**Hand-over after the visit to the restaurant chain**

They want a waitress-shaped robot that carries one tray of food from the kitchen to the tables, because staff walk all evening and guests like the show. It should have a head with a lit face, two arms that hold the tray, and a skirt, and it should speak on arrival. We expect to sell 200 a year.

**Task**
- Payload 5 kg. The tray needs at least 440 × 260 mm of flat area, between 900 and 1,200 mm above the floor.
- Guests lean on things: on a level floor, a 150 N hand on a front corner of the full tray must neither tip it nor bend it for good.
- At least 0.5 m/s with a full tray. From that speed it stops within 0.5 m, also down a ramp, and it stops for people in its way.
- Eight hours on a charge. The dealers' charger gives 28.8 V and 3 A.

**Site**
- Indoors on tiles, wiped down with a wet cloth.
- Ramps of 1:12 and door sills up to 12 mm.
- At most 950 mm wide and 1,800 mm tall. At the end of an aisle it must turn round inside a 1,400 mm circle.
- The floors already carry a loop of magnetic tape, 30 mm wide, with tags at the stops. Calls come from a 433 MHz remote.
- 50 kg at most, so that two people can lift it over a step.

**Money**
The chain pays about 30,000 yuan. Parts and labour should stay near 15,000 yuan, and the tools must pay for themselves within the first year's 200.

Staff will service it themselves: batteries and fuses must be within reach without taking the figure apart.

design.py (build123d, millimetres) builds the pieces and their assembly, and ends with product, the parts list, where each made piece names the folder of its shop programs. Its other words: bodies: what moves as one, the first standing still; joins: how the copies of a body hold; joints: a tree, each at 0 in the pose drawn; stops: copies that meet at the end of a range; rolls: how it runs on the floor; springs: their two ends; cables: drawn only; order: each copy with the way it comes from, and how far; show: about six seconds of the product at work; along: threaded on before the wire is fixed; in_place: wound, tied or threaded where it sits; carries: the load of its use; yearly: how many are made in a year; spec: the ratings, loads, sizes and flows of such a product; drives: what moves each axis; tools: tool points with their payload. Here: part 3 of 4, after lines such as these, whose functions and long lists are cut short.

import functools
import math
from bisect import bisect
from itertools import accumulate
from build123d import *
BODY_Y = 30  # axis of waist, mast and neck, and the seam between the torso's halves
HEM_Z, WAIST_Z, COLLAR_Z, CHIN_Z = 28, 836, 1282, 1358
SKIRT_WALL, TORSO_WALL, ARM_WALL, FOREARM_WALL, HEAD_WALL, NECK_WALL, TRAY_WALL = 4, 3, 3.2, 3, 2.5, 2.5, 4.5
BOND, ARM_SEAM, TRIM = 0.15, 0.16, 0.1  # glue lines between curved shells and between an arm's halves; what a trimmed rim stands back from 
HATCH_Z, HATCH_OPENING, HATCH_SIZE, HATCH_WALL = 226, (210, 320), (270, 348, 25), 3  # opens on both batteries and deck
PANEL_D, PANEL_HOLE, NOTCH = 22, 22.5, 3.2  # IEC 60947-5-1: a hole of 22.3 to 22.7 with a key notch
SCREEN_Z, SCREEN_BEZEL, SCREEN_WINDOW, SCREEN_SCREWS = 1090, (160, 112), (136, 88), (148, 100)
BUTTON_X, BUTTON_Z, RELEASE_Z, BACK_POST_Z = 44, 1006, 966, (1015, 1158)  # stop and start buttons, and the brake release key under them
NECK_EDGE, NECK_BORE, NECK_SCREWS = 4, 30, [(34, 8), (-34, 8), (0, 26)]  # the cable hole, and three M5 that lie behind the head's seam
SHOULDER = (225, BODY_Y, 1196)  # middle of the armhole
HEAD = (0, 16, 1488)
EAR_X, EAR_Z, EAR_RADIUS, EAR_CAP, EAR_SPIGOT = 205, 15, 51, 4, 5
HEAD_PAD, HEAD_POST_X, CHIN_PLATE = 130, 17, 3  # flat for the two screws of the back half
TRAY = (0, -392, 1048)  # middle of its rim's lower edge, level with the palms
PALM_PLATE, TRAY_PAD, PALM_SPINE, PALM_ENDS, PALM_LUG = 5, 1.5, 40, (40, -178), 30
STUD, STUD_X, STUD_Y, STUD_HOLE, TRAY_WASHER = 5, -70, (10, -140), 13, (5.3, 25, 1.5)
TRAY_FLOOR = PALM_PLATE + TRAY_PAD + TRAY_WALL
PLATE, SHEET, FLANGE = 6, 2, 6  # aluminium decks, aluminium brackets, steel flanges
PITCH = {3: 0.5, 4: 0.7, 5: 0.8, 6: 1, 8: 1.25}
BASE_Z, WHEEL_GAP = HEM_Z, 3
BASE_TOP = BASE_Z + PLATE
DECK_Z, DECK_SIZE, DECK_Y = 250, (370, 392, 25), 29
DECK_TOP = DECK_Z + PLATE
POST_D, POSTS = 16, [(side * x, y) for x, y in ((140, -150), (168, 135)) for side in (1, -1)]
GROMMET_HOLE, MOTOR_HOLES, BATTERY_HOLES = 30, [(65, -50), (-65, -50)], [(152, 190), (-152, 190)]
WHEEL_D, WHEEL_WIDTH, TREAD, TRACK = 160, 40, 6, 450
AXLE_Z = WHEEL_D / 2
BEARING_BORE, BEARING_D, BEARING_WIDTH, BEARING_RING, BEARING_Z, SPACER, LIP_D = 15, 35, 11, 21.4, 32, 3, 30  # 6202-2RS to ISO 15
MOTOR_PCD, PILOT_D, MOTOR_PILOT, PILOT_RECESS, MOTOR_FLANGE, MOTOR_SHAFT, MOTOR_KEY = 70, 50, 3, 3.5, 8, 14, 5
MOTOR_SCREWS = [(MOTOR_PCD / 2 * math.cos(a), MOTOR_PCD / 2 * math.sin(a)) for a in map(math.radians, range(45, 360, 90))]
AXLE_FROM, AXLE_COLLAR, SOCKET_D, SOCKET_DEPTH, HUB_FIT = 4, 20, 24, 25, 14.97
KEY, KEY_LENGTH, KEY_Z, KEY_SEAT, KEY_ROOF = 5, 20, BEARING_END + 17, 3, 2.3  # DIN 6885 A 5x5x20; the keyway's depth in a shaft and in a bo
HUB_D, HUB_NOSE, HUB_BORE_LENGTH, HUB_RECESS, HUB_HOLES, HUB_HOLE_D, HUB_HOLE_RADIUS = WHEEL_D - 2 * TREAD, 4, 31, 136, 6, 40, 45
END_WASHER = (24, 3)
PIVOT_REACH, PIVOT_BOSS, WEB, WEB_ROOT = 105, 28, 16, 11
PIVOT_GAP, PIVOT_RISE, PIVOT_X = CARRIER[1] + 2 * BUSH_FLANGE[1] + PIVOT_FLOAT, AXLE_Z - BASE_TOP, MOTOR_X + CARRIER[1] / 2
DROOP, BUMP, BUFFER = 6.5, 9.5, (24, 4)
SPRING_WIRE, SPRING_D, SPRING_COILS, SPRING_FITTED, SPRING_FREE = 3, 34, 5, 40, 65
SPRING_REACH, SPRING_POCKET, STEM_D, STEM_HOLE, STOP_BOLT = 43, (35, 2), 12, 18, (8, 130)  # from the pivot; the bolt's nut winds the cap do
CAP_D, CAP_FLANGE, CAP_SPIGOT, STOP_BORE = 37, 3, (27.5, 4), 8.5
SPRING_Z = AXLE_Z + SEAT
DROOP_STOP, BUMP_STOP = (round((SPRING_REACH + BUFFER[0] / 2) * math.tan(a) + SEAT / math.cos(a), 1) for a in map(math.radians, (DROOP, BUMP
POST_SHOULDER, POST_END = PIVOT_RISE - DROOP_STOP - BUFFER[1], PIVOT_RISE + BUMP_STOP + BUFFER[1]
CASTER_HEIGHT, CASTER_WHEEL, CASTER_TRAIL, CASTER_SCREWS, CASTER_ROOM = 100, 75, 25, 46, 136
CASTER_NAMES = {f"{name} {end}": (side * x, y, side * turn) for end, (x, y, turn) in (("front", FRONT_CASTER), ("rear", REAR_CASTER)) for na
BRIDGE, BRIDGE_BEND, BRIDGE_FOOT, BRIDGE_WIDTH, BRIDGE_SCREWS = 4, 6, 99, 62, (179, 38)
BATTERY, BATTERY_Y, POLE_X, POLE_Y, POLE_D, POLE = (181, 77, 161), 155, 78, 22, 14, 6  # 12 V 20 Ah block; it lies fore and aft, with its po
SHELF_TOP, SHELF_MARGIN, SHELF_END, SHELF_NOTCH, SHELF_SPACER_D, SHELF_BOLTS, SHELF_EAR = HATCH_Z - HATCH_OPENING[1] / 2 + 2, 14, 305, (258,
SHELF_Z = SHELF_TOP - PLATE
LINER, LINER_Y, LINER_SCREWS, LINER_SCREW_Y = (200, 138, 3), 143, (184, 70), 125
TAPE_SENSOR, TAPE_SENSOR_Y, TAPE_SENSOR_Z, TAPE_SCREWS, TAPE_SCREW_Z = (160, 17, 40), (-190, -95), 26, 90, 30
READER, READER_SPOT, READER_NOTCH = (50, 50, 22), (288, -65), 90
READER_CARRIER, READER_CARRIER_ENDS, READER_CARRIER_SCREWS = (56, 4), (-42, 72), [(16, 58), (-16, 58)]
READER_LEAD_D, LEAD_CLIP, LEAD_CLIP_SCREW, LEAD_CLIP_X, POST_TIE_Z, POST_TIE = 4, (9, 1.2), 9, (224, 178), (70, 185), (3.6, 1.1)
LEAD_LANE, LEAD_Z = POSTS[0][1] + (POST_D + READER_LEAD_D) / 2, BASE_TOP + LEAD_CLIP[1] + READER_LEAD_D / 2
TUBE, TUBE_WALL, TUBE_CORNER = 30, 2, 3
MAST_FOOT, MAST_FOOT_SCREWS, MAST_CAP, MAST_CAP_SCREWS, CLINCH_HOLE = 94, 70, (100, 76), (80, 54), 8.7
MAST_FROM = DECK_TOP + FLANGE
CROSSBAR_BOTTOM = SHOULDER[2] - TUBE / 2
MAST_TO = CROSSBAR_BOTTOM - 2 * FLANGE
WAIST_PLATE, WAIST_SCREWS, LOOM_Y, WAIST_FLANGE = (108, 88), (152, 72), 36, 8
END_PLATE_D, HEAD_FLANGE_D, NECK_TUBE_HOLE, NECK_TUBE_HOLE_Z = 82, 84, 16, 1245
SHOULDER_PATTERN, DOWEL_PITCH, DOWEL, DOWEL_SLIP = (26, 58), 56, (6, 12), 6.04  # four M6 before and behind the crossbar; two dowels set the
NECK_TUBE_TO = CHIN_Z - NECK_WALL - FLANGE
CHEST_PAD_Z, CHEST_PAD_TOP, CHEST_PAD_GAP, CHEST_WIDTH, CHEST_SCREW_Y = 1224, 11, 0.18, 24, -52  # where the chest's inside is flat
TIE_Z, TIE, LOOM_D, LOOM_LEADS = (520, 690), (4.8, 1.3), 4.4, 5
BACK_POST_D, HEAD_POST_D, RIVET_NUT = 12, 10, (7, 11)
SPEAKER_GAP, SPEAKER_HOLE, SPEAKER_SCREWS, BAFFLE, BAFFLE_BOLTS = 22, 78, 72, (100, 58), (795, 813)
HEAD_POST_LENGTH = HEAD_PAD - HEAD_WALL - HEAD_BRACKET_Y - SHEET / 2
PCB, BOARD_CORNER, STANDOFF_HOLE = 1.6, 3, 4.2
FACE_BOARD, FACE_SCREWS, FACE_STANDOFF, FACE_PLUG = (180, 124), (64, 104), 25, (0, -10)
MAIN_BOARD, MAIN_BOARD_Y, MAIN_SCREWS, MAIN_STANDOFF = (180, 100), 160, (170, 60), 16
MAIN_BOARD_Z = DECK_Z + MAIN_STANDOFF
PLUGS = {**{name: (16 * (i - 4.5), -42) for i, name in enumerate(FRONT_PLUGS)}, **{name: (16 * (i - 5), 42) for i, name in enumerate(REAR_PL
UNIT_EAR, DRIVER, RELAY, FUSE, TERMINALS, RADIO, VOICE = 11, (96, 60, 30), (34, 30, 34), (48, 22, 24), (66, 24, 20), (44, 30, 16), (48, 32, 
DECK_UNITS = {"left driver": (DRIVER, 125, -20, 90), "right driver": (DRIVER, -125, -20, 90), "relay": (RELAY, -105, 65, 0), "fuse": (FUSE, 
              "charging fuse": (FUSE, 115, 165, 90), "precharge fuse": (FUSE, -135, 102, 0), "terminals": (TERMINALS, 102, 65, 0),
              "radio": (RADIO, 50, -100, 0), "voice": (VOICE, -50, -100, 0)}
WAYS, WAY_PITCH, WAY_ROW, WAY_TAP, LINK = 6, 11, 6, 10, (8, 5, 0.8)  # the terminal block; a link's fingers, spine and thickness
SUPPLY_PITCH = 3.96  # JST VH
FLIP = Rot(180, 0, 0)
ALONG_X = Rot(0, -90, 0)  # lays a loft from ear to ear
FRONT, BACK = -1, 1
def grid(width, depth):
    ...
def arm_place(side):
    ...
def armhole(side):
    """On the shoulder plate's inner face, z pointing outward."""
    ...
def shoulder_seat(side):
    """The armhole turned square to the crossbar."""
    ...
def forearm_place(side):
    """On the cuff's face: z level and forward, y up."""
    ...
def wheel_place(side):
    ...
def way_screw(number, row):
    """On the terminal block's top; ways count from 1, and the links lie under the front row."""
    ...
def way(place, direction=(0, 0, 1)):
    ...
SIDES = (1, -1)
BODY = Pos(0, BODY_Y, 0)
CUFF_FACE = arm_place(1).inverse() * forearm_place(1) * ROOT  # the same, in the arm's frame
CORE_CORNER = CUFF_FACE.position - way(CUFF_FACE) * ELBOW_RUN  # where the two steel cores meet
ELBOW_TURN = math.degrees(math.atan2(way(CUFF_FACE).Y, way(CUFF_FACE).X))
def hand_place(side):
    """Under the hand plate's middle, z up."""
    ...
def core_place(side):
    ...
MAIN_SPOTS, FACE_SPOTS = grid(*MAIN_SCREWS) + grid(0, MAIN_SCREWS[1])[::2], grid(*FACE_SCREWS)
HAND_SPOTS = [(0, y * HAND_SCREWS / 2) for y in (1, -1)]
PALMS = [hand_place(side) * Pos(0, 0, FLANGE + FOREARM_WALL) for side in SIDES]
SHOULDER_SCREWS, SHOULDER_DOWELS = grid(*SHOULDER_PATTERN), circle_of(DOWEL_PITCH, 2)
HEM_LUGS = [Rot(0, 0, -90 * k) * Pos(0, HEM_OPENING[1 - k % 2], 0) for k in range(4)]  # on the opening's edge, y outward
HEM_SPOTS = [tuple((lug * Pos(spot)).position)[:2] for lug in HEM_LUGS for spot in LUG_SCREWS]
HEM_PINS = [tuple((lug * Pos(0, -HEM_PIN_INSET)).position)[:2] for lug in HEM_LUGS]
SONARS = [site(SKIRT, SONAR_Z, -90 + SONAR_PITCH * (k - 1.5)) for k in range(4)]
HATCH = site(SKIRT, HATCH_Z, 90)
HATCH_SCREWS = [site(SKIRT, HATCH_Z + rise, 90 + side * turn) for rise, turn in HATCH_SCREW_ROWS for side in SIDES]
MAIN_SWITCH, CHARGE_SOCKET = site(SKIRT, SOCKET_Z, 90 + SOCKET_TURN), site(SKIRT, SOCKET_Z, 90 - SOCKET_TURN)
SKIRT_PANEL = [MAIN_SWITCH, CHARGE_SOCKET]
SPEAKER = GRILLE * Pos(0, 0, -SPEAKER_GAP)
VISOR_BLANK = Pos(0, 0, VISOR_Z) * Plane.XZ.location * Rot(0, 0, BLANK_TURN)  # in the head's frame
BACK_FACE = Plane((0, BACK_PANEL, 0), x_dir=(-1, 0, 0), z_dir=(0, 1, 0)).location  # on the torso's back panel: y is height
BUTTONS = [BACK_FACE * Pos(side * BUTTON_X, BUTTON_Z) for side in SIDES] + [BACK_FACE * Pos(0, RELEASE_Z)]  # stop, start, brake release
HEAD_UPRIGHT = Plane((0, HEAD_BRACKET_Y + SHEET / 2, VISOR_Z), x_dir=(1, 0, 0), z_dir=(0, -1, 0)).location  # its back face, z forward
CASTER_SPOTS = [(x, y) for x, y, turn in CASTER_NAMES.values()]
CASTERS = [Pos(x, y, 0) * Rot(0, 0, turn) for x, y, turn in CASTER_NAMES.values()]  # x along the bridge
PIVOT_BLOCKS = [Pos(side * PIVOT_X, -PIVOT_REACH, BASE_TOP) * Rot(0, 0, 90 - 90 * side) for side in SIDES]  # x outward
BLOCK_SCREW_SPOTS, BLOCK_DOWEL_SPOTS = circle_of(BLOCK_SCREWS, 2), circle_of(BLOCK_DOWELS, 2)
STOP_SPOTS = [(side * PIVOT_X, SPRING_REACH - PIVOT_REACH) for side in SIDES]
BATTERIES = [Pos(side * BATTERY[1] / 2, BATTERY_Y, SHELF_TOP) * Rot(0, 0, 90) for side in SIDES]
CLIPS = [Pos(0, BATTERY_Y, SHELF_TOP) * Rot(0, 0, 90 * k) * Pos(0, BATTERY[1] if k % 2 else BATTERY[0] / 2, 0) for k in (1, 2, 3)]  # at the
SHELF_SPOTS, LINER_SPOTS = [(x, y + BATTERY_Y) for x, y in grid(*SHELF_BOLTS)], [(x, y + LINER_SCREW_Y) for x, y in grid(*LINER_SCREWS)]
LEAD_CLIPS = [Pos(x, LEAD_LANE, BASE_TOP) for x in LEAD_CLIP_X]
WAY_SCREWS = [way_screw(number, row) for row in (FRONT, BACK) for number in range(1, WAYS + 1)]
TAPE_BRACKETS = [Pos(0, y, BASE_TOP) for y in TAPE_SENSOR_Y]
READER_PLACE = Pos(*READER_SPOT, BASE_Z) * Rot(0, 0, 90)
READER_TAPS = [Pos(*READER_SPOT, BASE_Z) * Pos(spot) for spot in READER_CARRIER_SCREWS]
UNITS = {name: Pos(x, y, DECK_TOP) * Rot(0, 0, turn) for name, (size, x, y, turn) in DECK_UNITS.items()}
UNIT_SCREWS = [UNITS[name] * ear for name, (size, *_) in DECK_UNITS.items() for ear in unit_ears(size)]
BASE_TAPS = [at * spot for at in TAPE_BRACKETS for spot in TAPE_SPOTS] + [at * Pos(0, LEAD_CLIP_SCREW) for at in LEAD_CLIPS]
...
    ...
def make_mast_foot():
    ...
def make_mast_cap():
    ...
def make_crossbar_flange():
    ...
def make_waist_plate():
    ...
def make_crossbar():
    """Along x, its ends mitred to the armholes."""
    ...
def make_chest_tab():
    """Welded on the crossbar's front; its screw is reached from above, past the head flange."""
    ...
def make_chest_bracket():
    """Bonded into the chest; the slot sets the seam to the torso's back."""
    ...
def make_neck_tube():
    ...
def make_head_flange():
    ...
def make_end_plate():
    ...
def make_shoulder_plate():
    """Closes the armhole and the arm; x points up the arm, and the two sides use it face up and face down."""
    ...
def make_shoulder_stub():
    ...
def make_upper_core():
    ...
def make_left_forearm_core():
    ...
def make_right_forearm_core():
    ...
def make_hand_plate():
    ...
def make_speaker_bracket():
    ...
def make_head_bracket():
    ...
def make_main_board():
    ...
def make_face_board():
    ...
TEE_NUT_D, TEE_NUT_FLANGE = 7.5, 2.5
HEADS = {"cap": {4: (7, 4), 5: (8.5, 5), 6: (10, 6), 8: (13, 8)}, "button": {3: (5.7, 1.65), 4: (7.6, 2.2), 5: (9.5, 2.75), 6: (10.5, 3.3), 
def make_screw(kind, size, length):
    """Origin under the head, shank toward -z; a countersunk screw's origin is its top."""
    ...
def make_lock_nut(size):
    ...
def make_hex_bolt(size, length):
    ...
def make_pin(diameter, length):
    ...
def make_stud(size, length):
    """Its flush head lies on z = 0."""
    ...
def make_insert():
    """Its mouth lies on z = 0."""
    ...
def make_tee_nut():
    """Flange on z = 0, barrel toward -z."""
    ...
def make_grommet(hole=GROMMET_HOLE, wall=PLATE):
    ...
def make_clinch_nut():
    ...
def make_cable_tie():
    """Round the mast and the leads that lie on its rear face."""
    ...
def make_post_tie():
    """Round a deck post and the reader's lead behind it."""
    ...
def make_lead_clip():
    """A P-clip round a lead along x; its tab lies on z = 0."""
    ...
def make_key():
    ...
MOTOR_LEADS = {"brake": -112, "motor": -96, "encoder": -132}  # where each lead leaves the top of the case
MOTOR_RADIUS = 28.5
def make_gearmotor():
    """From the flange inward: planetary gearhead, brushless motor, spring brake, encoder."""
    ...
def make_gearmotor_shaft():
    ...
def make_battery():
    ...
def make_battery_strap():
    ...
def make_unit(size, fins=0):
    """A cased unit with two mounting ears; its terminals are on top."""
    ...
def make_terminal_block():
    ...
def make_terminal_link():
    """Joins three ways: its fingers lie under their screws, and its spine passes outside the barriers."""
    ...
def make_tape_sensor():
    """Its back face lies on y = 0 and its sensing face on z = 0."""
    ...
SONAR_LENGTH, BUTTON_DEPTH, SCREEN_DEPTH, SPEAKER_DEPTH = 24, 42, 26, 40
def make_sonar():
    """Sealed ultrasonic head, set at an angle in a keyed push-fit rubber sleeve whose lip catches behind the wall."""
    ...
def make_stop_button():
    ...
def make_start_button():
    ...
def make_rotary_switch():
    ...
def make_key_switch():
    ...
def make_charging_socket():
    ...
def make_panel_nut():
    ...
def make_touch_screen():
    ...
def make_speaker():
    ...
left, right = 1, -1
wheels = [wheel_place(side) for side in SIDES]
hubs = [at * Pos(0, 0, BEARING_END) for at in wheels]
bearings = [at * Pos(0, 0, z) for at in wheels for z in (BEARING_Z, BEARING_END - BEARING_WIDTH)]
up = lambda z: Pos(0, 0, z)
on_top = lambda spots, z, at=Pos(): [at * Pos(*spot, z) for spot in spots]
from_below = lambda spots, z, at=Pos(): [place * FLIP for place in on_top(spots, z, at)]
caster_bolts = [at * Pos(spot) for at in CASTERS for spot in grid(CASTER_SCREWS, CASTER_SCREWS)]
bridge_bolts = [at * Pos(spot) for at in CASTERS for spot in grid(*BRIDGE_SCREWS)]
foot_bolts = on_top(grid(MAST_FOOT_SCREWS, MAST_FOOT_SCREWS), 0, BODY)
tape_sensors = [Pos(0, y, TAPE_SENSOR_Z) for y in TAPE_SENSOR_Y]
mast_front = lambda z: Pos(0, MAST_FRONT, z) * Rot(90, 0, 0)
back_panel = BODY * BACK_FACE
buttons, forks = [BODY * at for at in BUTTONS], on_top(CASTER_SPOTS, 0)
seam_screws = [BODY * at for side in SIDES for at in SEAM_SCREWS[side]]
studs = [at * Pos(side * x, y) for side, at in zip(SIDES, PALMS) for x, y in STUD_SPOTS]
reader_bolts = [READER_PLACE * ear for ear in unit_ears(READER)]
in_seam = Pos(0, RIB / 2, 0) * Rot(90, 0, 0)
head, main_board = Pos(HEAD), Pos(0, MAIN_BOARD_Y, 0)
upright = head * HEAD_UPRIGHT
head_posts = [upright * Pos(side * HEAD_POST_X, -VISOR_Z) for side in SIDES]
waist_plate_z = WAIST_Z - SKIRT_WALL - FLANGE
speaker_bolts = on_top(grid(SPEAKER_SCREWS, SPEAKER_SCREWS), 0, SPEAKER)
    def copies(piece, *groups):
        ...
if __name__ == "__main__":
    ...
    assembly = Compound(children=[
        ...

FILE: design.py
        *copies(make_stop_post(), on_top(STOP_SPOTS, BASE_TOP)),  # Stop post
        *copies(make_buffer(), on_top(STOP_SPOTS, BASE_TOP + POST_SHOULDER), on_top(STOP_SPOTS, AXLE_Z + BUMP_STOP)),  # Buffer
        *copies(make_spring(), on_top(STOP_SPOTS, SPRING_Z)),  # Spring
        *copies(make_spring_cap(), on_top(STOP_SPOTS, SPRING_Z + SPRING_FITTED)),  # Spring cap
        *copies(washer(BEARING_RING, BEARING_D, BEARING_WIDTH), bearings),  # Bearing outer ring
        *copies(washer(BEARING_BORE, BEARING_RING - 0.02, BEARING_WIDTH), bearings),  # Bearing inner ring
        *copies(make_bearing_spacer(), [at * up(BEARING_Z + BEARING_WIDTH) for at in wheels]),  # Bearing spacer
        *copies(make_bearing_retainer(), [at * up(MOTOR_PILOT) for at in wheels]),  # Bearing retainer
        *copies(make_axle(), wheels),  # Axle
        *copies(make_key(), [at * Pos(HUB_FIT / 2 - KEY_SEAT, 0, KEY_Z) for at in wheels]),  # Key
        *copies(make_wheel_hub(), hubs),  # Wheel hub
        *copies(make_tyre(), [at * up(HUB_NOSE) for at in hubs]),  # Tyre
        *copies(make_end_washer(), [at * up(HUB_BORE_LENGTH) for at in hubs]),  # End washer
        *copies(make_gearmotor(), wheels),  # Gearmotor
        *copies(make_gearmotor_shaft(), wheels),  # Gearmotor shaft
        *copies(make_shelf_spacer(), on_top(SHELF_SPOTS, BASE_TOP)),  # Shelf spacer
        up(SHELF_Z) * make_battery_shelf(),  # Battery shelf-1
        *copies(make_battery(), BATTERIES),  # Battery
        *copies(make_battery_strap(), BATTERIES),  # Battery strap
        *copies(make_battery_clip(), CLIPS),  # Battery clip
        *copies(make_sensor_bracket(), TAPE_BRACKETS),  # Sensor bracket
        *copies(make_tape_sensor(), tape_sensors),  # Tape sensor
        Pos(*READER_SPOT, BASE_Z - READER_CARRIER[1]) * make_reader_carrier(),  # Reader carrier-1
        READER_PLACE * make_unit(READER),  # Stop mark reader-1
        *copies(make_lead_clip(), LEAD_CLIPS),  # Lead clip
        *copies(make_post_tie(), [Pos(*POSTS[0], z) for z in POST_TIE_Z]),  # Post tie
        *copies(make_deck_post(), on_top(POSTS, BASE_TOP)),  # Deck post
        up(DECK_Z) * make_deck(),  # Deck-1
        up(DECK_Z - LINER[2]) * make_deck_liner(),  # Deck liner-1
        *copies(make_grommet(), on_top(MOTOR_HOLES + BATTERY_HOLES, DECK_TOP), on_top([(0, LOOM_Y)], WAIST_Z - SKIRT_WALL, BODY)),  # Grommet
        *copies(make_unit(DRIVER, 7), [UNITS["left driver"], UNITS["right driver"]]),  # Motor driver
        UNITS["relay"] * make_unit(RELAY),  # Drive relay-1
        UNITS["fuse"] * make_unit(FUSE),  # Fuse holder-1
        UNITS["charging fuse"] * make_unit(FUSE),  # Charging fuse holder-1
        UNITS["precharge fuse"] * make_unit(FUSE),  # Precharge fuse holder-1
        UNITS["terminals"] * make_terminal_block(),  # Terminal block-1
        *copies(make_terminal_link(), [UNITS["terminals"] * way_screw(number, FRONT) * up(-LINK[2]) for number in (2, 5)]),  # Terminal link
        UNITS["radio"] * make_unit(RADIO),  # Radio receiver-1
        UNITS["voice"] * make_unit(VOICE),  # Voice module-1
        *copies(washer(3, STANDOFF_HOLE, MAIN_STANDOFF), on_top(MAIN_SPOTS, DECK_Z, main_board)),  # Board standoff
        main_board * up(MAIN_BOARD_Z) * make_main_board(),  # Main board-1
        BODY * up(DECK_TOP) * make_mast_foot(),  # Mast foot-1
        BODY * up(MAST_FROM) * make_mast(),  # Mast-1
        BODY * up(waist_plate_z) * make_waist_plate(),  # Waist plate-1
        BODY * up(MAST_TO) * make_mast_cap(),  # Mast cap-1
        Pos() * make_speaker_bracket(),  # Speaker bracket-1
        SPEAKER * make_speaker(),  # Speaker-1
        Pos() * make_skirt(),  # Skirt-1
        *copies(make_hem_lug(), [at * up(HEM_Z + SKIRT_WALL) for at in HEM_LUGS]),  # Hem lug
        *copies(make_tee_nut(), [at * up(-SKIRT_WALL - BOND) * FLIP for at in HATCH_SCREWS]),  # Tee nut
        *copies(make_sonar(), SONARS),  # Ultrasonic head
        MAIN_SWITCH * make_rotary_switch(),  # Main switch-1
        CHARGE_SOCKET * make_charging_socket(),  # Charging socket-1
        HATCH * make_hatch(),  # Hatch-1
        BODY * up(MAST_TO + FLANGE) * make_crossbar_flange(),  # Crossbar flange-1
        BODY * up(SHOULDER[2]) * make_crossbar(),  # Crossbar-1
        *copies(make_end_plate(), [shoulder_seat(side) * up(-FLANGE) for side in SIDES]),  # End plate
        *copies(make_pin(*DOWEL), *[on_top(SHOULDER_DOWELS, -FLANGE, shoulder_seat(side)) for side in SIDES]),  # Shoulder dowel
        BODY * up(CROSSBAR_TOP) * make_neck_tube(),  # Neck tube-1
        BODY * up(NECK_TUBE_TO) * make_head_flange(),  # Head flange-1
        BODY * up(NECK_TUBE_TO + FLANGE) * make_grommet(NECK_TUBE_HOLE, FLANGE),  # Neck grommet-1
        mast_front(NECK_TUBE_HOLE_Z) * up(-TUBE) * FLIP * make_grommet(NECK_TUBE_HOLE, TUBE_WALL),  # Tube grommet-1
        *copies(make_cable_tie(), [BODY * up(z) for z in TIE_Z]),  # Cable tie
        BODY * up(CROSSBAR_TOP - FLANGE) * make_chest_tab(),  # Chest tab-1
        BODY * make_chest_bracket(),  # Chest bracket-1
        BODY * up(WAIST_Z) * make_waist_flange(),  # Waist flange-1
        BODY * make_torso_front(),  # Torso front-1
        BODY * make_torso_back(),  # Torso back-1
        BODY * make_left_side_strip(),  # Left side strip-1
        BODY * make_right_side_strip(),  # Right side strip-1
        *copies(make_insert(), [at * up(-TORSO_WALL - BOND - 0.2) for at in seam_screws]),  # Insert
        *copies(make_shoulder_rib(), [BODY * Rot(0, 0, 90 - 90 * side) * in_seam for side in SIDES]),  # Shoulder rib
        *copies(make_back_post(), [mast_front(z) * up(-TUBE_WALL) * FLIP for z in BACK_POST_Z]),  # Back post
        back_panel * Pos(0, SCREEN_Z) * make_touch_screen(),  # Touch screen-1
        buttons[0] * make_stop_button(),  # Stop button-1
        buttons[1] * make_start_button(),  # Start button-1
        buttons[2] * make_key_switch(),  # Brake release switch-1
        *copies(make_panel_nut(), [at * up(-SKIRT_WALL - 0.4) * FLIP for at in SKIRT_PANEL], [at * up(-TORSO_WALL) * FLIP for at in buttons]),  # Panel nut
        *copies(make_shoulder_plate(), [armhole(left), armhole(right) * up(FLANGE) * FLIP]),  # Shoulder plate
        *copies(make_shoulder_stub(), [armhole(side) * up(FLANGE) for side in SIDES]),  # Shoulder stub
        *copies(make_upper_core(), [arm_place(side) * Pos(side * CORE_CORNER.X, 0, CORE_CORNER.Z) * Rot(0, 0, side * (ELBOW_TURN + 90) - 90) for side in SIDES]),  # Upper core
        core_place(left) * make_left_forearm_core(),  # Left forearm core-1
        core_place(right) * make_right_forearm_core(),  # Right forearm core-1

        *copies(make_hand_plate(), [hand_place(side) for side in SIDES]),  # Hand plate
        arm_place(left) * make_left_arm_front(),  # Left arm front-1
        arm_place(left) * make_left_arm_back(),  # Left arm back-1
        arm_place(right) * make_right_arm_front(),  # Right arm front-1
        arm_place(right) * make_right_arm_back(),  # Right arm back-1
        *copies(make_arm_rib(), [arm_place(side) * Rot(0, 0, 90 - 90 * side) * in_seam for side in SIDES]),  # Arm rib
        forearm_place(left) * make_left_forearm(),  # Left forearm-1
        forearm_place(right) * make_right_forearm(),  # Right forearm-1
        PALMS[0] * make_left_palm_plate(),  # Left palm plate-1
        PALMS[1] * make_right_palm_plate(),  # Right palm plate-1
        *copies(make_tray_pad(), [PALMS[0] * up(PALM_PLATE), PALMS[1] * up(PALM_PLATE + TRAY_PAD) * Rot(0, 180, 0)]),  # Tray pad
        *copies(make_stud(STUD, 16), [at * up(PALM_PLATE + TRAY_PAD) * FLIP for at in studs]),  # Tray stud
        Pos(TRAY) * make_tray(),  # Tray-1
        BODY * make_neck(),  # Neck-1
        BODY * make_bow_tie(),  # Bow tie-1
        BODY * up(CHIN_Z) * make_chin_plate(),  # Chin plate-1
        head * make_head_front(),  # Head front-1
        head * make_head_back(),  # Head back-1
        head * ALONG_X * in_seam * make_head_rib(),  # Head rib-1
        head * VISOR_BLANK * make_visor(),  # Visor-1
        head * VISOR_BLANK * make_visor_frame(),  # Visor frame-1
        *copies(make_ear_cap(), [head * Pos(side * EAR_X, 0, EAR_Z) * Rot(0, side * 90, 0) for side in SIDES]),  # Ear cap
        head * make_head_bracket(),  # Head bracket-1
        *copies(make_head_post(), [at * FLIP for at in head_posts]),  # Head post
        *copies(washer(3, STANDOFF_HOLE, FACE_STANDOFF), on_top(FACE_SPOTS, 0, upright)),  # Face standoff
        upright * up(FACE_STANDOFF) * make_face_board(),  # Face board-1
        *copies(make_screw("button", 8, 20), from_below(POSTS, BASE_Z), on_top(POSTS, DECK_TOP)),  # Post screw
        *copies(make_screw("button", 6, 20), *[from_below(BLOCK_SCREW_SPOTS, -PLATE, at) for at in PIVOT_BLOCKS]),  # Block screw
        *copies(make_hex_bolt(*STOP_BOLT), from_below(STOP_SPOTS, BASE_Z)),  # Stop bolt
        *copies(make_lock_nut(8), on_top(STOP_SPOTS, SPRING_Z + SPRING_FITTED + CAP_FLANGE)),  # Lock nut M8
        *copies(make_screw("button", 6, 50), from_below(SHELF_SPOTS, BASE_Z)),  # Shelf bolt
        *copies(make_screw("button", 4, 8), from_below(LINER_SPOTS, DECK_Z - LINER[2])),  # Liner screw
        *copies(make_screw("button", 4, 8), [UNITS["terminals"] * at for at in WAY_SCREWS]),  # Terminal screw
        *copies(make_screw("button", 6, 20), from_below(HEM_PINS, BASE_Z)),  # Pin screw
        *copies(make_screw("button", 6, 16), from_below(HEM_SPOTS, HEM_Z)),  # Lug bolt
        *copies(make_screw("button", 6, 20), [at * up(BASE_Z) * FLIP for at in bridge_bolts]),  # Bridge bolt
        *copies(make_screw("cap", 6, 16), [at * up(CASTER_HEIGHT + BRIDGE) for at in caster_bolts]),  # Caster bolt
        *copies(make_screw("cap", 6, 20), [at * up(MAST_FROM) for at in foot_bolts], on_top(grid(*WAIST_SCREWS), WAIST_Z + WAIST_FLANGE + 1.6, BODY)),  # Mast bolt
        *copies(make_lock_nut(6), [at * up(CASTER_HEIGHT - 3) * FLIP for at in caster_bolts], [at * up(BASE_TOP + BRIDGE) for at in bridge_bolts],
                on_top(HEM_SPOTS, HEM_Z + SKIRT_WALL + SHEET), on_top(SHELF_SPOTS, SHELF_TOP)),  # Lock nut M6
        *copies(make_clinch_nut(), [at * up(DECK_Z) * FLIP for at in foot_bolts]),  # Clinch nut
        *copies(make_screw("cap", 6, 16), [at * up(HUB_BORE_LENGTH + END_WASHER[1]) for at in hubs]),  # Wheel screw
        *copies(make_screw("cap", 5, 20), *[from_below(MOTOR_SCREWS, -MOTOR_FLANGE, at) for at in wheels]),  # Motor screw
        *copies(make_screw("cap", 4, 8), [at * up(SHEET) for at in BASE_TAPS + SHELF_TAPS + UNIT_SCREWS],
                [at * Pos(side * TAPE_SCREWS / 2, SHEET, TAPE_SCREW_Z) * Rot(-90, 0, 0) for at in tape_sensors for side in SIDES]),  # Unit screw
        *copies(make_screw("button", 3, 10), on_top(MAIN_SPOTS, MAIN_BOARD_Z + PCB, main_board), on_top(FACE_SPOTS, FACE_STANDOFF + PCB, upright),
                from_below(grid(*SCREEN_SCREWS), -TORSO_WALL, back_panel * Pos(0, SCREEN_Z))),  # Board screw
        *copies(make_screw("cap", 5, 12), [mast_front(z) * up(SHEET) for z in BAFFLE_BOLTS], [mast_front(z) for z in BACK_POST_Z]),  # Mast screw
        *copies(washer(5, *RIVET_NUT), [mast_front(z) * FLIP for z in BAFFLE_BOLTS]),  # Rivet nut
        *copies(make_screw("button", 4, 10), [at * up(SHEET) for at in speaker_bolts + head_posts], [at * up(-HEAD_POST_LENGTH - HEAD_WALL) * FLIP for at in head_posts]),  # Button screw M4
        *copies(make_screw("button", 4, 12), [at * up(-READER_CARRIER[1]) * FLIP for at in reader_bolts + READER_TAPS]),  # Reader screw
        *copies(make_screw("button", 4, 10), seam_screws),  # Seam screw
        *copies(make_lock_nut(4), [at * up(-SHEET) * FLIP for at in speaker_bolts], [at * up(SHEET) for at in reader_bolts]),  # Lock nut M4
        *copies(make_screw("button", 6, 12), [at * up(HATCH_WALL + BOND + 1.6) for at in HATCH_SCREWS]),  # Skirt screw
        *copies(washer(6.4, 18, 1.6), on_top(grid(*WAIST_SCREWS), WAIST_Z + WAIST_FLANGE, BODY), [at * up(HATCH_WALL + BOND) for at in HATCH_SCREWS]),  # Large washer
        *copies(make_screw("cap", 6, 12), on_top(grid(*MAST_CAP_SCREWS), CROSSBAR_BOTTOM, BODY), *[from_below(SHOULDER_SCREWS, -FLANGE, shoulder_seat(side)) for side in SIDES]),  # Shoulder screw
        *copies(make_screw("button", 5, 12), [back_panel * Pos(0, z) for z in BACK_POST_Z]),  # Back screw
        BODY * Pos(0, CHEST_SCREW_Y, CROSSBAR_TOP + SHEET) * make_screw("cap", 5, 8),  # Chest screw-1
        *copies(make_screw("cap", 5, 16), on_top(NECK_SCREWS, CHIN_Z + CHIN_PLATE + SHEET, BODY)),  # Neck screw
        *copies(make_screw("sunk", 5, 14), *[on_top(HAND_SPOTS, PALM_PLATE, at) for at in PALMS]),  # Tray screw
        *copies(washer(*TRAY_WASHER), [at * FLIP for at in studs]),  # Tray washer
        *copies(make_lock_nut(5), [at * up(-TRAY_WASHER[2]) * FLIP for at in studs]),  # Tray nut
    ])


# ---------------------------------------------------------------- wiring
def lead(d, colour, *corners, first="frame"):
    """A cable along straight runs, with bends of four diameters; first: the body that carries its first run."""
    corners, through = [Vector(c) for c in corners], []
    runs = [(b - a).normalized() for a, b in zip(corners, corners[1:])]
    through.append([first, tuple(corners[0]), tuple(runs[0])])
    for k, (corner, before, after) in enumerate(zip(corners[1:], runs, runs[1:])):
        cut = 4 * d * math.tan(math.radians(before.get_angle(after)) / 2) + d / 2
        through += [[first if k == 0 else "frame", tuple(corner - before * cut), tuple(before)], ["frame", tuple(corner + after * cut), tuple(after)]]
    through.append(["frame", tuple(corners[-1]), tuple(runs[-1])])
    return {"d": d, "finish": f"{colour} plastic", "through": through}


def rise(point, z):
    """From a terminal straight up to the height z."""
    return [tuple(point), (*tuple(point)[:2], z)]


def plug(name, x=0):
    return (PLUGS[name][0] + x, MAIN_BOARD_Y + PLUGS[name][1], MAIN_BOARD_Z + PCB)


def terminal(name, along=0, across=0):
    return tuple((UNITS[name] * Pos(along, across, DECK_UNITS[name][0][2])).position)


def block_way(number, row):
    return tuple((UNITS["terminals"] * way_screw(number, row) * Pos(0, 0, HEADS["button"][4][1])).position)


def tail(place, depth, x=0, y=0):
    """Into the back of a panel part."""
    return [(place * Pos(x, y, -depth - 34)).position, (place * Pos(x, y, -depth)).position]


def jumper(d, colour, a, b, high, *by):
    """From terminal to terminal, so high above the deck."""
    z = DECK_TOP + high
    return lead(d, colour, *rise(a, z), *[(*spot, z) for spot in by], *rise(b, z)[::-1])


def to_the_skirt(d, colour, start, high, place, *spot):
    return lead(d, colour, *rise(start, DECK_TOP + high), *tail(place, BUTTON_DEPTH, *spot))


def up_the_grommet(side, offset, end, high):
    x, y = (MOTOR_HOLES[0][0] + offset[0]) * side, MOTOR_HOLES[0][1] + offset[1]
    return [(x, y, DECK_Z - 35), (x, y, DECK_TOP + high), *rise(end, DECK_TOP + high)[::-1]]


def through_deck(d, colour, start, side, offset, end, high, first="frame"):
    return lead(d, colour, *rise(start, 140), *up_the_grommet(side, offset, end, high), first=first)


def up_the_mast(name, lane, spot, *onward):
    """Tied to the mast's rear face in one of its lanes, then through a spot of the waist plate's grommet."""
    tied = (lane * LOOM_D, BODY_Y + (TUBE + LOOM_D) / 2)
    return lead(4, "grey", *rise(plug(name), DECK_TOP + 109), (*tied, TIE_Z[0] - 50), (*tied, TIE_Z[1] + 40), *[(spot[0], BODY_Y + LOOM_Y + spot[1], WAIST_Z + z) for z in (-45, 60)], *onward)


def pole(side, end):
    return (side * (BATTERY[1] / 2 + end * POLE_Y), BATTERY_Y + POLE_X, SHELF_TOP + BATTERY[2] + POLE)


def battery_lead(colour, side, end):
    """From an outer pole's lug, level under the deck and up through a grommet."""
    (x, y, top), hole, high = pole(side, 1), BATTERY_HOLES[side < 0], DECK_TOP + 43
    return lead(3.5, colour, (x + side * POLE_D / 2, y, top - POLE / 2), (*hole, top - POLE / 2), (*hole, high), *rise(end, high)[::-1])


def reader_lead():
    x, y = READER_SPOT[0] - 18, READER_SPOT[1] - READER[1] / 2
    low = [(x, y), (x, y - 22), (x + LEAD_LANE - y + 22, LEAD_LANE), (POSTS[0][0], LEAD_LANE)]
    return lead(READER_LEAD_D, "green", *[(*spot, LEAD_Z) for spot in low], (*low[-1], DECK_Z - 35), *up_the_grommet(1, (4, -7), plug("reader"), 49))


def wheel_leads(side, name):
    start = lambda which: (wheel_place(side) * Pos(0, MOTOR_RADIUS + 4, MOTOR_LEADS[which])).position
    driver, body = f"{name} driver", f"{name} carrier"
    return [through_deck(6, "black", start("motor"), side, (7, 3), terminal(driver, -25, -24 * side), 69, body),
            through_deck(4, "grey", start("encoder"), side, (-7, 0), terminal(driver, -42, 24 * side), 55, body),
            through_deck(3, "white", start("brake"), side, (-2, 7), plug(f"{name} brake"), 43, body),
            jumper(4, "grey", plug(driver), terminal(driver, 0, 24 * side), 53, *[(62, 36)] * (side > 0)),
            jumper(3.5, "red", terminal("relay", 9, 3 + 5 * side), terminal(driver, 40, -24 * side), 77 + 3 * side, *[(60, 72)] * (side > 0)),
            jumper(3.5, "black", block_way(5 if side > 0 else 4, FRONT), terminal(driver, 28, -24 * side), 88 + 3 * side, *[(-60, 60)] * (side < 0))]


def button_lead(name, side):
    return up_the_mast(name, 2 * side, (side * 4.5, 4.5), (side * BUTTON_X, BODY_Y + 28, BUTTON_Z - 55), *tail(BODY * BACK_FACE * Pos(-side * BUTTON_X, BUTTON_Z), BUTTON_DEPTH))


def cables():
    behind, face_plug = BODY_Y + LOOM_Y, Pos(HEAD) * HEAD_UPRIGHT * Pos(*FACE_PLUG, FACE_STANDOFF)
    tape = lambda k, x: (x, TAPE_SENSOR_Y[k] - TAPE_SENSOR[1] / 2, TAPE_SENSOR_Z + TAPE_SENSOR[2])
    return [
        battery_lead("red", -1, terminal("fuse", 15, 5)), jumper(3.5, "blue", pole(-1, -1), pole(1, -1), 0), battery_lead("black", 1, block_way(6, BACK)),
        to_the_skirt(3.5, "red", terminal("fuse", -15), 59, MAIN_SWITCH, 4), to_the_skirt(3.5, "red", block_way(1, BACK), 99, MAIN_SWITCH, -4),
        jumper(3.5, "red", terminal("fuse", 15, -5), terminal("charging fuse", 15), 60),
        to_the_skirt(3, "red", terminal("charging fuse", -15, -5), 69, CHARGE_SOCKET, 4), to_the_skirt(3, "black", block_way(5, BACK), 69, CHARGE_SOCKET, -4),
        to_the_skirt(3, "white", plug("interlock"), 111, CHARGE_SOCKET, 0, 5),
        jumper(2.6, "red", block_way(3, BACK), plug("supply", -SUPPLY_PITCH), 47), jumper(2.6, "black", block_way(4, BACK), plug("supply"), 47),
        jumper(2.6, "red", terminal("charging fuse", -15, 5), plug("supply", SUPPLY_PITCH), 52),
        jumper(3.5, "red", block_way(2, FRONT), terminal("relay", 0, -9), 71), jumper(3, "white", plug("relay", -2.5), terminal("relay", -9, 6), 53),
        jumper(3.5, "red", terminal("relay", 2, 8), terminal("precharge fuse", -15), 62), jumper(2, "orange", terminal("precharge fuse", 15), plug("relay", 2.5), 40, (-80, 102)),
        *wheel_leads(1, "left"), *wheel_leads(-1, "right"),
        through_deck(4, "yellow", tape(0, 40), 1, (-3, -7), plug("front tape"), 61), through_deck(4, "yellow", tape(1, -50), -1, (-3, -7), plug("rear tape"), 61), reader_lead(),
        jumper(3, "grey", plug("radio"), terminal("radio", -10), 37), jumper(3, "grey", plug("voice"), terminal("voice", 14), 37),
        lead(3, "white", *rise(terminal("voice", -10), 480), (0, -30, 620), *tail(SPEAKER, SPEAKER_DEPTH)),
        *[lead(4, "black", *rise(plug(f"sonar {k + 1}"), DECK_TOP + 139), (40 * (k - 1.5) + math.copysign(30, k - 1.5), 0, 420), *tail(at, SONAR_LENGTH)) for k, at in enumerate(SONARS)],
        button_lead("stop", -1), button_lead("start", 1), up_the_mast("release", -1, (-4.5, -4.5), *tail(BODY * BUTTONS[2], BUTTON_DEPTH)),
        up_the_mast("screen", 1, (4.5, -4.5), (18, behind + 6, BUTTON_Z - 20), *tail(BODY * BACK_FACE * Pos(-18, SCREEN_Z), SCREEN_DEPTH)),
        up_the_mast("face", 0, (0, 0), (-18, behind + 14, BUTTON_Z - 20), (-18, behind + 14, SHOULDER[2]), (0, behind + 14, NECK_TUBE_HOLE_Z), (0, BODY_Y, NECK_TUBE_HOLE_Z),
                    (0, BODY_Y, face_plug.position.Z), face_plug.position)]


# ---------------------------------------------------------------- product
def made(material, finish, *names):
    return {name: {"folder": name.lower().replace(" ", "_"), "material": material, "finish": finish} for name in names}


def unit(name, finish, material, grams, *threads):
    return {"bought": name, "finish": finish, "material": material, "grams": grams, **({"threads": list(threads)} if threads else {})}


def thread(d, start, end, male=False, pitch=None):
    return {"male": male, "d": d, "pitch": pitch or PITCH[d], "from": start, "to": end}


def some(piece, *numbers):
    return [f"{piece}-{n}" for n in numbers]


def run(piece, first, last):
    return some(piece, *range(first, last + 1))


def put(copies, direction=None, travel=60):
    copies = [copies] if isinstance(copies, str) else copies
    return {"put": copies, **({"from": tuple(direction), "travel": travel} if direction else {})}


def from_inside(copy, place):
    """Up through the hem, then outward into the skirt's wall."""
    return {"put": [copy], "path": [tuple(way(place) * -130), (0, 0, -place.position.Z)]}


UP, DOWN, AHEAD, BEHIND = (0, 0, 1), (0, 0, -1), (0, -1, 0), (0, 1, 0)
NAMED_SIDES = ((1, 1, "left"), (2, -1, "right"))
PANEL_THREAD = thread(PANEL_D, (0, 0, -2.5), (0, 0, -14), True, 1)
GEARMOTOR = "brushless planetary gear motor 24 V 60 W 40:1, 75 rpm, with 500-line encoder and spring brake 0.1 N m"
CASTER = "swivel caster 75 mm, polyurethane, 60 kg"


def wheel_unit_steps(n, side, name):
    out, inward, a, b = (side, 0, 0), (-side, 0, 0), 2 * n - 1, 2 * n
    bearing = lambda k: [f"Bearing inner ring-{k}", f"Bearing outer ring-{k}"]
    return [
        {"group": f"{name} axle", "steps": [put(f"Axle-{n}"), put(bearing(a), out, 70), put(f"Bearing spacer-{n}", out, 70), put(bearing(b), out, 70)]},
        {"group": f"{name} wheel", "steps": [put(f"Wheel hub-{n}"), {"put": [f"Tyre-{n}"], "in_place": "poured"}]},
        {"group": f"{name} drive", "steps": [
            put(f"Wheel carrier-{n}"), put(f"Pivot bush-{a}", inward, 20), put(f"Pivot bush-{b}", out, 20), put(f"@{name} axle", inward, 90), put(f"Bearing retainer-{n}", inward, 30),
            put([f"Gearmotor-{n}", f"Gearmotor shaft-{n}"], inward, 30), put(run("Motor screw", 4 * n - 3, 4 * n), inward, 140),
            put(f"Key-{n}", (0, side, 0), 20), put(f"@{name} wheel", out, 40), put(f"End washer-{n}", out, 30), put(f"Wheel screw-{n}", out, 40),
            put(f"Pivot block-{n}", DOWN, 40), put(f"Pivot pin-{n}", out, 100), put(f"Set screw-{n}", UP, 20), put(some("Block dowel", a, b), DOWN, 20)]},
        {"group": f"{name} post", "steps": [put(f"Stop post-{n}"), put(f"Buffer-{n}", UP, 50)]},
        {"group": f"{name} cap", "steps": [put(f"Spring cap-{n}"), put(f"Buffer-{n + 2}", DOWN, 20)]}]


def caster_steps(n):
    across = way(CASTERS[n - 1], BEHIND)
    return [{"group": f"caster {n}", "steps": [
        put([f"Caster plate-{n}", f"Caster fork-{n}", f"Caster wheel-{n}"]), put(f"Caster bridge-{n}", UP, 80), put(run("Caster bolt", 4 * n - 3, 4 * n), UP, 25),
        *[{"put": run("Lock nut M6", first, first + 1), "path": [(0, 0, -9.5), tuple(across * out)]} for first, out in ((4 * n - 3, -80), (4 * n - 1, 80))]]}]


def arm_steps(n, side, name):
    arm, title = arm_place(side), name.capitalize()
    outward, along, ahead = way(armhole(side)), way(core_place(side)), way(arm, (0, -along_y(), math.sqrt(1 - along_y() ** 2)))
    clear = ahead * 70
    return [
        {"group": f"{name} core", "steps": [
            put(f"Shoulder plate-{n}"), put(f"Shoulder stub-{n}", outward, 20), put(f"Upper core-{n}", -way(arm), 20),
            put(f"{title} forearm core-1", along, 40), put(f"Hand plate-{n}", UP, 20)]},
        {"group": f"{name} arm", "steps": [
            put(f"@{name} core"), {"put": [f"{title} arm front-1"], "path": [tuple(clear), tuple(along * 100 - clear), tuple(along * 330)]},
            put(f"Arm rib-{n}", way(arm, BEHIND), 130), put(f"{title} arm back-1", way(arm, BEHIND), 130), put(f"{title} forearm-1", along, 340)]}]


def along_y():
    return math.cos(math.atan2(way(CUFF_FACE).Z, -way(CUFF_FACE).Y))


product = {
    "name": "Restaurant waitress robot",
    "yearly": 200,
    "pieces": {
        **made("PA6", "white paint", "Skirt", "Left forearm", "Right forearm"),
        **made("ABS", "white plastic", "Hatch", "Neck", "Left arm front", "Left arm back", "Right arm front", "Right arm back", "Head front", "Head back", "Ear cap", "Chin plate",
               "Visor frame", "Tray", "Waist flange", "Shoulder rib", "Arm rib", "Head rib", "Reader carrier", "Deck liner"),
        **made("PA12", "white plastic", "Left side strip", "Right side strip"), **made("acetal (POM)", "black plastic", "Hem pin"),
        **made("ABS", "#e06c0a plastic", "Torso front", "Torso back"),
        **made("acrylic", "#0a0f5a plastic", "Visor"),
        **made("aluminium 6061-T6", "aluminium", "Base plate", "Deck", "Deck post", "Wheel carrier", "Wheel hub", "Bearing retainer", "Spring cap", "Stop post", "Pivot block", "Back post", "Head post",
               "Battery shelf", "Shelf spacer", "Left palm plate", "Right palm plate"),
        **made("aluminium 5052-H32", "aluminium", "Battery clip", "Sensor bracket", "Speaker bracket", "Chest bracket", "Head bracket", "Caster bridge", "Hem lug", "Tray pad"),
        **made("mild steel S235", "zinc steel", "End washer"),
        **made("mild steel S235", "dark grey paint", "Mast foot", "Mast", "Waist plate", "Mast cap", "Crossbar flange", "Crossbar", "End plate", "Chest tab", "Neck tube", "Head flange"),
        **made("mild steel S235", "white paint", "Shoulder plate", "Shoulder stub", "Hand plate"),
        **made("structural steel S355", "white paint", "Upper core", "Left forearm core", "Right forearm core"),
        **made("free-cutting steel 11SMnPb30", "zinc steel", "Bearing spacer"),
        **made("steel C45", "blackened steel", "Axle"),
        **made("spring steel", "steel", "Spring"), **made("rubber NR", "black rubber", "Buffer"), **made("TPU", "dark grey plastic", "Tyre"),
        **made("FR4", "green plastic", "Main board"), **made("FR4", "black plastic", "Face board"),
        "Bow tie": unit("satin bow tie on a neck band", "#c81e32 fabric", "fabric", 20),
        "Gearmotor": unit(GEARMOTOR, "black paint", "steel", 1550), "Gearmotor shaft": unit(GEARMOTOR, "steel", "steel", 58),
        "Caster plate": unit(CASTER, "zinc steel", "steel", 150), "Caster fork": unit(CASTER, "zinc steel", "steel", 170), "Caster wheel": unit(CASTER, "grey plastic", "TPU", 110),
        "Bearing inner ring": {"bought": "BEARING 6202"}, "Bearing outer ring": {"bought": "BEARING 6202"},
        "Pivot bush": unit("oil-filled sintered bronze flanged bush 12 x 16 x 16, flange 22 x 2", "bronze", "sintered bronze", 12),
        "Key": unit("parallel key DIN 6885 A 5x5x20", "steel", "steel", 4),
        "Battery": unit("sealed lead-acid battery 12 V 20 Ah", "black plastic", "ABS", 6000),
        "Battery strap": unit("webbing strap 25 mm with cam buckle", "grey fabric", "fabric", 40),
        "Tape sensor": unit("magnetic tape guide sensor 24 V 1 W, 16 points, RS-485", "black paint", "aluminium", 160,
                            *[thread(4, (side * TAPE_SCREWS / 2, 0, TAPE_SCREW_Z), (side * TAPE_SCREWS / 2, -10, TAPE_SCREW_Z)) for side in SIDES]),
        "Stop mark reader": unit("floor tag reader 24 V 1 W, RS-485", "blue plastic", "ABS", 70),
        "Ultrasonic head": unit("ultrasonic range sensor 5 V 0.1 W, 3 m, in a keyed 21 deg wedge sleeve of rubber", "black rubber", "rubber", 18),
        "Motor driver": unit("brushless motor driver 24 V 10 A, RS-485", "black paint", "aluminium", 210),
        "Drive relay": unit("power relay 24 V 30 A with mounting ears", "black plastic", "PA6", 45),
        "Fuse holder": unit("blade fuse holder with fuse 32 V 15 A", "black plastic", "PA6", 30),
        "Charging fuse holder": unit("blade fuse holder with fuse 32 V 5 A", "black plastic", "PA6", 30),
        "Precharge fuse holder": unit("blade fuse holder with fuse 32 V 1 A", "black plastic", "PA6", 30),
        "Terminal block": unit("barrier terminal block 6 ways 25 A", "black plastic", "PA6", 45,
                               *[thread(4, (*spot, TERMINALS[2]), (*spot, TERMINALS[2] - WAY_TAP)) for spot in plan(WAY_SCREWS)]),
        "Terminal link": unit("jumper bar for barrier terminal blocks, 3 ways at 11 mm, 25 A", "brass", "brass", 2.3),
        "Radio receiver": unit("remote control receiver 433 MHz 5 V 0.1 W", "light grey plastic", "ABS", 25),
        "Voice module": unit("voice player with amplifier 5 V 3 W", "light grey plastic", "ABS", 30),
        "Speaker": unit("loudspeaker 77 mm 4 ohm 5 W", "black paint", "steel", 220),
        "Touch screen": unit("touch panel 5.6 inch 24 V 3 W, RS-485", "black plastic", "ABS", 330, *[thread(3, (x, y, 0), (x, y, 8)) for x, y in grid(*SCREEN_SCREWS)]),
        "Stop button": unit("emergency stop button 22 mm, latching, three normally closed contacts, 24 V 3 A", "red plastic", "PA6", 45, PANEL_THREAD),
        "Start button": unit("lit push button 22 mm 5 V", "blue plastic", "PA6", 30, PANEL_THREAD),
        "Main switch": unit("rotary main switch 22 mm 24 V 20 A", "black plastic", "PA6", 50, PANEL_THREAD),
        "Brake release switch": unit("key switch 22 mm, spring return, key free at rest only, one make and one break contact, 24 V 3 A", "black plastic", "PA6", 45, PANEL_THREAD),
        "Charging socket": unit("keyed charging socket 22 mm, 2 shrouded poles 30 V 5 A and a break contact", "black plastic", "PA6", 30, PANEL_THREAD),
        "Panel nut": unit("panel nut M22x1", "black plastic", "PA6", 2, thread(PANEL_D, (0, 0, 0), (0, 0, 4), pitch=1)),
        "Grommet": unit("rubber grommet for a 30 hole in 6 plate", "black rubber", "rubber", 3), "Neck grommet": unit("rubber grommet for a 16 hole in 6 plate", "black rubber", "rubber", 1.4),
        "Tube grommet": unit("rubber grommet for a 16 hole in 2 sheet", "black rubber", "rubber", 0.9), "Cable tie": unit("cable tie 4.8 x 200", "black plastic", "PA6", 1.1),
        "Post tie": unit("cable tie 3.6 x 100", "black plastic", "PA6", 0.4), "Lead clip": unit("nylon P-clip for a 4 mm cable, M4", "black plastic", "PA6", 0.4),
        "Tee nut": unit("knurled press-in tee nut M6 x 6", "zinc steel", "steel", 4, thread(6, (0, 0, TEE_NUT_FLANGE), (0, 0, 0.5 - SKIRT_WALL))),
        "Large washer": unit("large washer ISO 7093 M6", "zinc steel", "steel", 3), "Tray washer": unit("penny washer 5.3 x 25 x 1.5", "zinc steel", "steel", 5.5),
        "Rivet nut": unit("rivet nut M5, flush head", "zinc steel", "steel", 2, thread(5, (0, 0, 0), (0, 0, RIVET_NUT[1]))),
        "Seam screw": {"bought": "ISO7380 M4x10", "finish": "#e06c0a paint"},
        **{name: {"bought": size} for name, size in {
            "Board standoff": f"STANDOFF M3x{MAIN_STANDOFF}", "Face standoff": f"STANDOFF M3x{FACE_STANDOFF}", "Post screw": "ISO7380 M8x20", "Block screw": "ISO7380 M6x20",
            "Pivot pin": "ISO2338 12x90", "Block dowel": "ISO2338 6x12", "Set screw": "ISO4026 M5x8", "Stop bolt": "ISO4017 M8x130", "Lock nut M8": "ISO7040 M8",
            "Shelf bolt": "ISO7380 M6x50", "Liner screw": "ISO7380 M4x8", "Terminal screw": "ISO7380 M4x8",
            "Pin screw": "ISO7380 M6x20", "Lug bolt": "ISO7380 M6x16", "Reader screw": "ISO7380 M4x12", "Shoulder dowel": "ISO2338 6x12", "Insert": "INSERT M4x6",
            "Tray screw": "ISO10642 M5x14", "Tray stud": "STUD M5x16", "Tray nut": "ISO7040 M5",
            "Bridge bolt": "ISO7380 M6x20", "Caster bolt": "ISO4762 M6x16", "Mast bolt": "ISO4762 M6x20", "Clinch nut": "CLINCH M6", "Lock nut M6": "ISO7040 M6",
            "Wheel screw": "ISO4762 M6x16", "Motor screw": "ISO4762 M5x20", "Unit screw": "ISO4762 M4x8", "Board screw": "ISO7380 M3x10", "Mast screw": "ISO4762 M5x12",
            "Button screw M4": "ISO7380 M4x10", "Lock nut M4": "ISO10511 M4", "Skirt screw": "ISO7380 M6x12", "Shoulder screw": "ISO4762 M6x12",
            "Back screw": "ISO7380 M5x12", "Chest screw": "ISO4762 M5x8", "Neck screw": "ISO4762 M5x16"}.items()}},
    "bodies": {
        "frame": ["Base plate-1"],
        **{f"{name} carrier": [f"Wheel carrier-{n}", f"Gearmotor-{n}", f"Bearing retainer-{n}", *some("Pivot bush", 2 * n - 1, 2 * n), *some("Bearing outer ring", 2 * n - 1, 2 * n),
                               *run("Motor screw", 4 * n - 3, 4 * n)] for n, side, name in NAMED_SIDES},
        **{f"{name} wheel": [*(f"{piece}-{n}" for piece in ("Axle", "Key", "Wheel hub", "Tyre", "End washer", "Wheel screw", "Bearing spacer", "Gearmotor shaft")),
                             *some("Bearing inner ring", 2 * n - 1, 2 * n)] for n, side, name in NAMED_SIDES},
        **{f"{name} {body}": [f"Caster {piece}-{n}"] for n, name in enumerate(CASTER_NAMES, 1) for body, piece in (("fork", "fork"), ("roller", "wheel"))}},
    "joins": [
        # MIG fillet welds
        *[[a, b, "weld"] for a, b in [
            ("Mast-1", "Mast foot-1"), ("Mast-1", "Waist plate-1"), ("Mast-1", "Mast cap-1"), ("Crossbar-1", "Crossbar flange-1"), ("Crossbar-1", "End plate-1"),
            ("Crossbar-1", "End plate-2"), ("Crossbar-1", "Chest tab-1"), ("Crossbar-1", "Neck tube-1"), ("Neck tube-1", "Head flange-1")]],
        *[[a, b, "weld"] for n, side, name in NAMED_SIDES for a, b in [
            (f"Shoulder plate-{n}", f"Shoulder stub-{n}"), (f"Shoulder stub-{n}", f"Upper core-{n}"), (f"Upper core-{n}", f"{name.capitalize()} forearm core-1"),
            (f"{name.capitalize()} forearm core-1", f"Hand plate-{n}")]],
        *[[a, b, "glue"] for n, side, name in NAMED_SIDES for arm in [name.capitalize()] for a, b in [
            (f"{arm} arm front-1", f"{arm} arm back-1"), (f"{arm} arm front-1", f"Shoulder plate-{n}"), (f"{arm} arm back-1", f"Shoulder plate-{n}"),
            (f"{arm} forearm-1", f"{arm} arm front-1"), (f"Arm rib-{n}", f"{arm} arm front-1"), (f"Arm rib-{n}", f"{arm} arm back-1"),
            (f"{arm} side strip-1", "Torso front-1"), (f"Shoulder rib-{n}", "Torso front-1"), (f"Ear cap-{n}", "Head front-1")]],
        *[[f"Tray pad-{n}", "Tray-1", "glue"] for n in (1, 2)],  # with an elastic adhesive
        ["Head rib-1", "Head front-1", "glue"], ["Waist flange-1", "Torso front-1", "glue"], ["Chest bracket-1", "Torso front-1", "glue"],
        ["Chin plate-1", "Head front-1", "glue"], ["Visor frame-1", "Head front-1", "glue"], ["Visor-1", "Visor frame-1", "glue"],
        *[join for n in (1, 2) for join in ([f"Buffer-{n}", f"Stop post-{n}", "glue"], [f"Buffer-{n + 2}", f"Spring cap-{n}", "glue"])],
        *[join for k in range(1, 5) for join in ([f"Pivot bush-{k}", f"Wheel carrier-{(k + 1) // 2}", "press"], [f"Block dowel-{k}", f"Pivot block-{(k + 1) // 2}", "press"])],
        *[[f"Bearing inner ring-{k}", f"Axle-{(k + 1) // 2}", "press"] for k in range(1, 5)],
        *[[f"Shoulder dowel-{k}", f"End plate-{(k + 1) // 2}", "press"] for k in range(1, 5)],
        *[[f"Tyre-{n}", f"Wheel hub-{n}", "overmould"] for n in (1, 2)],
        *[[copy, "Skirt-1", "snap"] for copy in run("Ultrasonic head", 1, 4)], *[[copy, "Deck-1", "snap"] for copy in run("Grommet", 1, 4)],
        ["Grommet-5", "Waist plate-1", "snap"], ["Neck grommet-1", "Head flange-1", "snap"], ["Tube grommet-1", "Neck tube-1", "snap"],
        # Tee nuts and inserts are pressed in hot and hold by their knurl, which is drawn smooth at the hole's size
        *[[copy, "Skirt-1", "press"] for copy in run("Tee nut", 1, 6)],
        *[[f"Insert-{k}", f"{'Left' if k < 3 else 'Right'} side strip-1", "press"] for k in range(1, 5)],
        # Standoffs, studs and clinch nuts hold by the metal that flows into their undercut, rivet nuts by their upset; both are drawn plain
        *[[copy, "Deck-1", "press"] for copy in run("Board standoff", 1, 6) + run("Clinch nut", 1, 4)], *[[f"Tray stud-{k}", f"Tray pad-{(k + 1) // 2}", "press"] for k in range(1, 5)],
        *[[copy, "Head bracket-1", "press"] for copy in run("Face standoff", 1, 4)], *[[copy, "Mast-1", "crimp"] for copy in some("Rivet nut", 1, 2)],
        # Screws in tapped metal carry a patch of thread locker, and those that bear on a shell are tightened to 1 N m only; neither is listed
        *[[copy, "Mast-1", "tie"] for copy in some("Cable tie", 1, 2)], *[[copy, "Deck post-1", "tie"] for copy in some("Post tie", 1, 2)],
        *[[f"Battery strap-{n}", f"Battery-{n}", "tie"] for n in (1, 2)], ["Bow tie-1", "Neck-1", "tie"]],

    "joints": [
        *[{"name": f"{name} suspension", "type": "hinge", "on": "frame", "moves": f"{name} carrier", "at": (side * PIVOT_X, -PIVOT_REACH, AXLE_Z), "axis": (1, 0, 0),
           "range": [-DROOP, BUMP]} for n, side, name in NAMED_SIDES],
        *[{"name": f"{name} wheel", "type": "hinge", "on": f"{name} carrier", "moves": f"{name} wheel", "at": (side * TRACK / 2, 0, AXLE_Z), "axis": (1, 0, 0)} for n, side, name in NAMED_SIDES],
        *[{"name": f"{name} swivel", "type": "hinge", "on": "frame", "moves": f"{name} fork", "at": (x, y, CASTER_HEIGHT - 10), "axis": UP} for name, (x, y) in zip(CASTER_NAMES, CASTER_SPOTS)],
        *[{"name": f"{name} roller", "type": "hinge", "on": f"{name} fork", "moves": f"{name} roller", "at": (x, y + CASTER_TRAIL, CASTER_WHEEL / 2), "axis": (1, 0, 0)}
          for name, (x, y) in zip(CASTER_NAMES, CASTER_SPOTS)]],
    "stops": [stop for n, side, name in NAMED_SIDES for stop in (
        {"joint": f"{name} suspension", "at": -DROOP, "between": [f"Wheel carrier-{n}", f"Buffer-{n}"]},
        {"joint": f"{name} suspension", "at": BUMP, "between": [f"Wheel carrier-{n}", f"Buffer-{n + 2}"]})],
    "springs": [{"copy": f"Spring-{n}", "from": [f"{name} carrier", (*STOP_SPOTS[n - 1], SPRING_Z)], "to": ["frame", (*STOP_SPOTS[n - 1], SPRING_Z + SPRING_FITTED)]}
                for n, side, name in NAMED_SIDES],
    # 60 W at 3000 rpm is 0.19 N m; through 40:1 at 80% that is 6 N m and 75 rpm, or 0.63 m/s.
    # Grip, at a friction of 0.7: the two tyres bear 180 N + 0.76 x their pull, so they can pull 270 N and brake with 82 N. A 1:12 ramp asks 70 N.
    # With a full tray a 15 sill asks 217 N (8.7 N m a wheel) at the front casters, which then bear 152 N and the tyres 344 N; at the rear casters 190 N at most.
    # The brakes give 4 to 5 N m a wheel: the tyres hold it on a 1:7 slope, and stop it at 1.4 m/s2, half of what would lift the rear casters with a full tray.
    # At rest the casters keep 370 N. Two of them lift at 85 N m sideways (it heels under 2 degrees up to 120), at 70 N m backward, and with a full tray at 74 N m forward, where a lean of 150 N uses 50.
    "drives": [{"joint": f"{name} wheel", "by": [f"Gearmotor-{n}", f"Gearmotor shaft-{n}"], "rated": 6, "peak": 12, "speed": 450, "brake": True} for n, side, name in NAMED_SIDES],
    "rolls": {"along": AHEAD, "wheels": [["left wheel", "Tyre-1"], ["right wheel", "Tyre-2"], *[[f"{name} roller", f"Caster wheel-{n}"] for n, name in enumerate(CASTER_NAMES, 1)]]},
    "tools": [{"on": "Tray-1", "at": (*TRAY[:2], TRAY[2] + TRAY_FLOOR), "payload_kg": 5}],
    "carries": [{"on": ["Tray-1"], "newtons": 50}],
    # Rails
    #   24 V, 15 A: two 12 V blocks in series > fuse > main switch > terminal block, in 2.5 mm2; the battery lugs wear insulating boots.
    #   Terminal block: one link joins ways 1 to 3 (plus: main switch, relay, board), the other ways 4 to 6 (minus: both drivers, board, charger, battery).
    #   Unswitched, 5 A: battery > 5 A fuse > charging socket (28.8 V and 3 A from a separate charger) and the third pole of plug "supply" (brake release, own 1 A fuse), in 1 mm2.
    #   24 V drives, 7 A rated and 14 A peak: terminal block > drive relay > both motor drivers, in 2.5 mm2.
    #   Precharge, 1 A: relay's output > 2.5 mm2 > 1 A fuse beside the relay > third pole of plug "relay". No other drive current reaches the board.
    #   24 V logic, 2 A: terminal block > 1.25 mm2 > main board (plug "supply", own fuse) > relay coil, brakes, tape sensors, reader, screen, face board.
    #   5 V, 1 A: converter on the main board > controller, ultrasonic heads, radio receiver, voice module, start button's lamp.
    # Leads
    #   Each motor: three phases (6 mm lead) and Hall and encoder (4 mm lead) to its driver; each driver to its plug (RS-485 and enable).
    #   Each brake: its own transistor output, plugs "left brake" and "right brake".
    #   Stop loop, joined in series on the board: plug "stop" (the button's first contact) > plug "interlock" (the charging socket's break contact) >
    #   plug "release" (the release switch's break contact) > relay coil (plug "relay") and both brakes. Any of the three cuts the drives and sets the brakes; the logic stays on.
    #   The button's second contact feeds both drivers' enable inputs. By the precharge lead the controller fills the drivers for 0.2 s through a transistor and a PTC, and finds a short or a welded contact.
    #   Brake release: unswitched rail > the stop button's third contact > the key switch's make contact > both brakes. It works with the main switch off or the main fuse blown,
    #   but only while the key is held against its spring; letting go, or pressing the stop button, sets the brakes again.
    #   Tape sensors, reader and screen: RS-485, each on its own plug. Ultrasonic heads: trigger and echo, plugs "sonar 1" to "sonar 4".
    #   Radio receiver, voice module, start button and face board: plugs of those names. The speaker hangs on the voice module.
    #   Plugs that fit each other carry the same supply on the same poles: JST XH for 24 V units, JST PH for 5 V units and switches, a pole count for each kind.
    #   The switches and the socket in the skirt have push-on blade terminals.
    "cables": cables(),
    # Service: batteries, their poles, fuses, plugs, main board and drivers are reached through the hatch; with its strap open each battery slides straight out backward.
    # For wheel units and casters the body lifts off its hem pins as one, after its plugs and four mast bolts. Back, head, tray and each arm unscrew by themselves.
    "order": [
        *[step for n, side, name in NAMED_SIDES for step in wheel_unit_steps(n, side, name)], *[step for n in range(1, 5) for step in caster_steps(n)],
        {"group": "reader", "steps": [put("Reader carrier-1"), put("Stop mark reader-1", UP, 20), put(some("Reader screw", 1, 2), DOWN, 20), put(some("Lock nut M4", 5, 6), UP, 30)]},
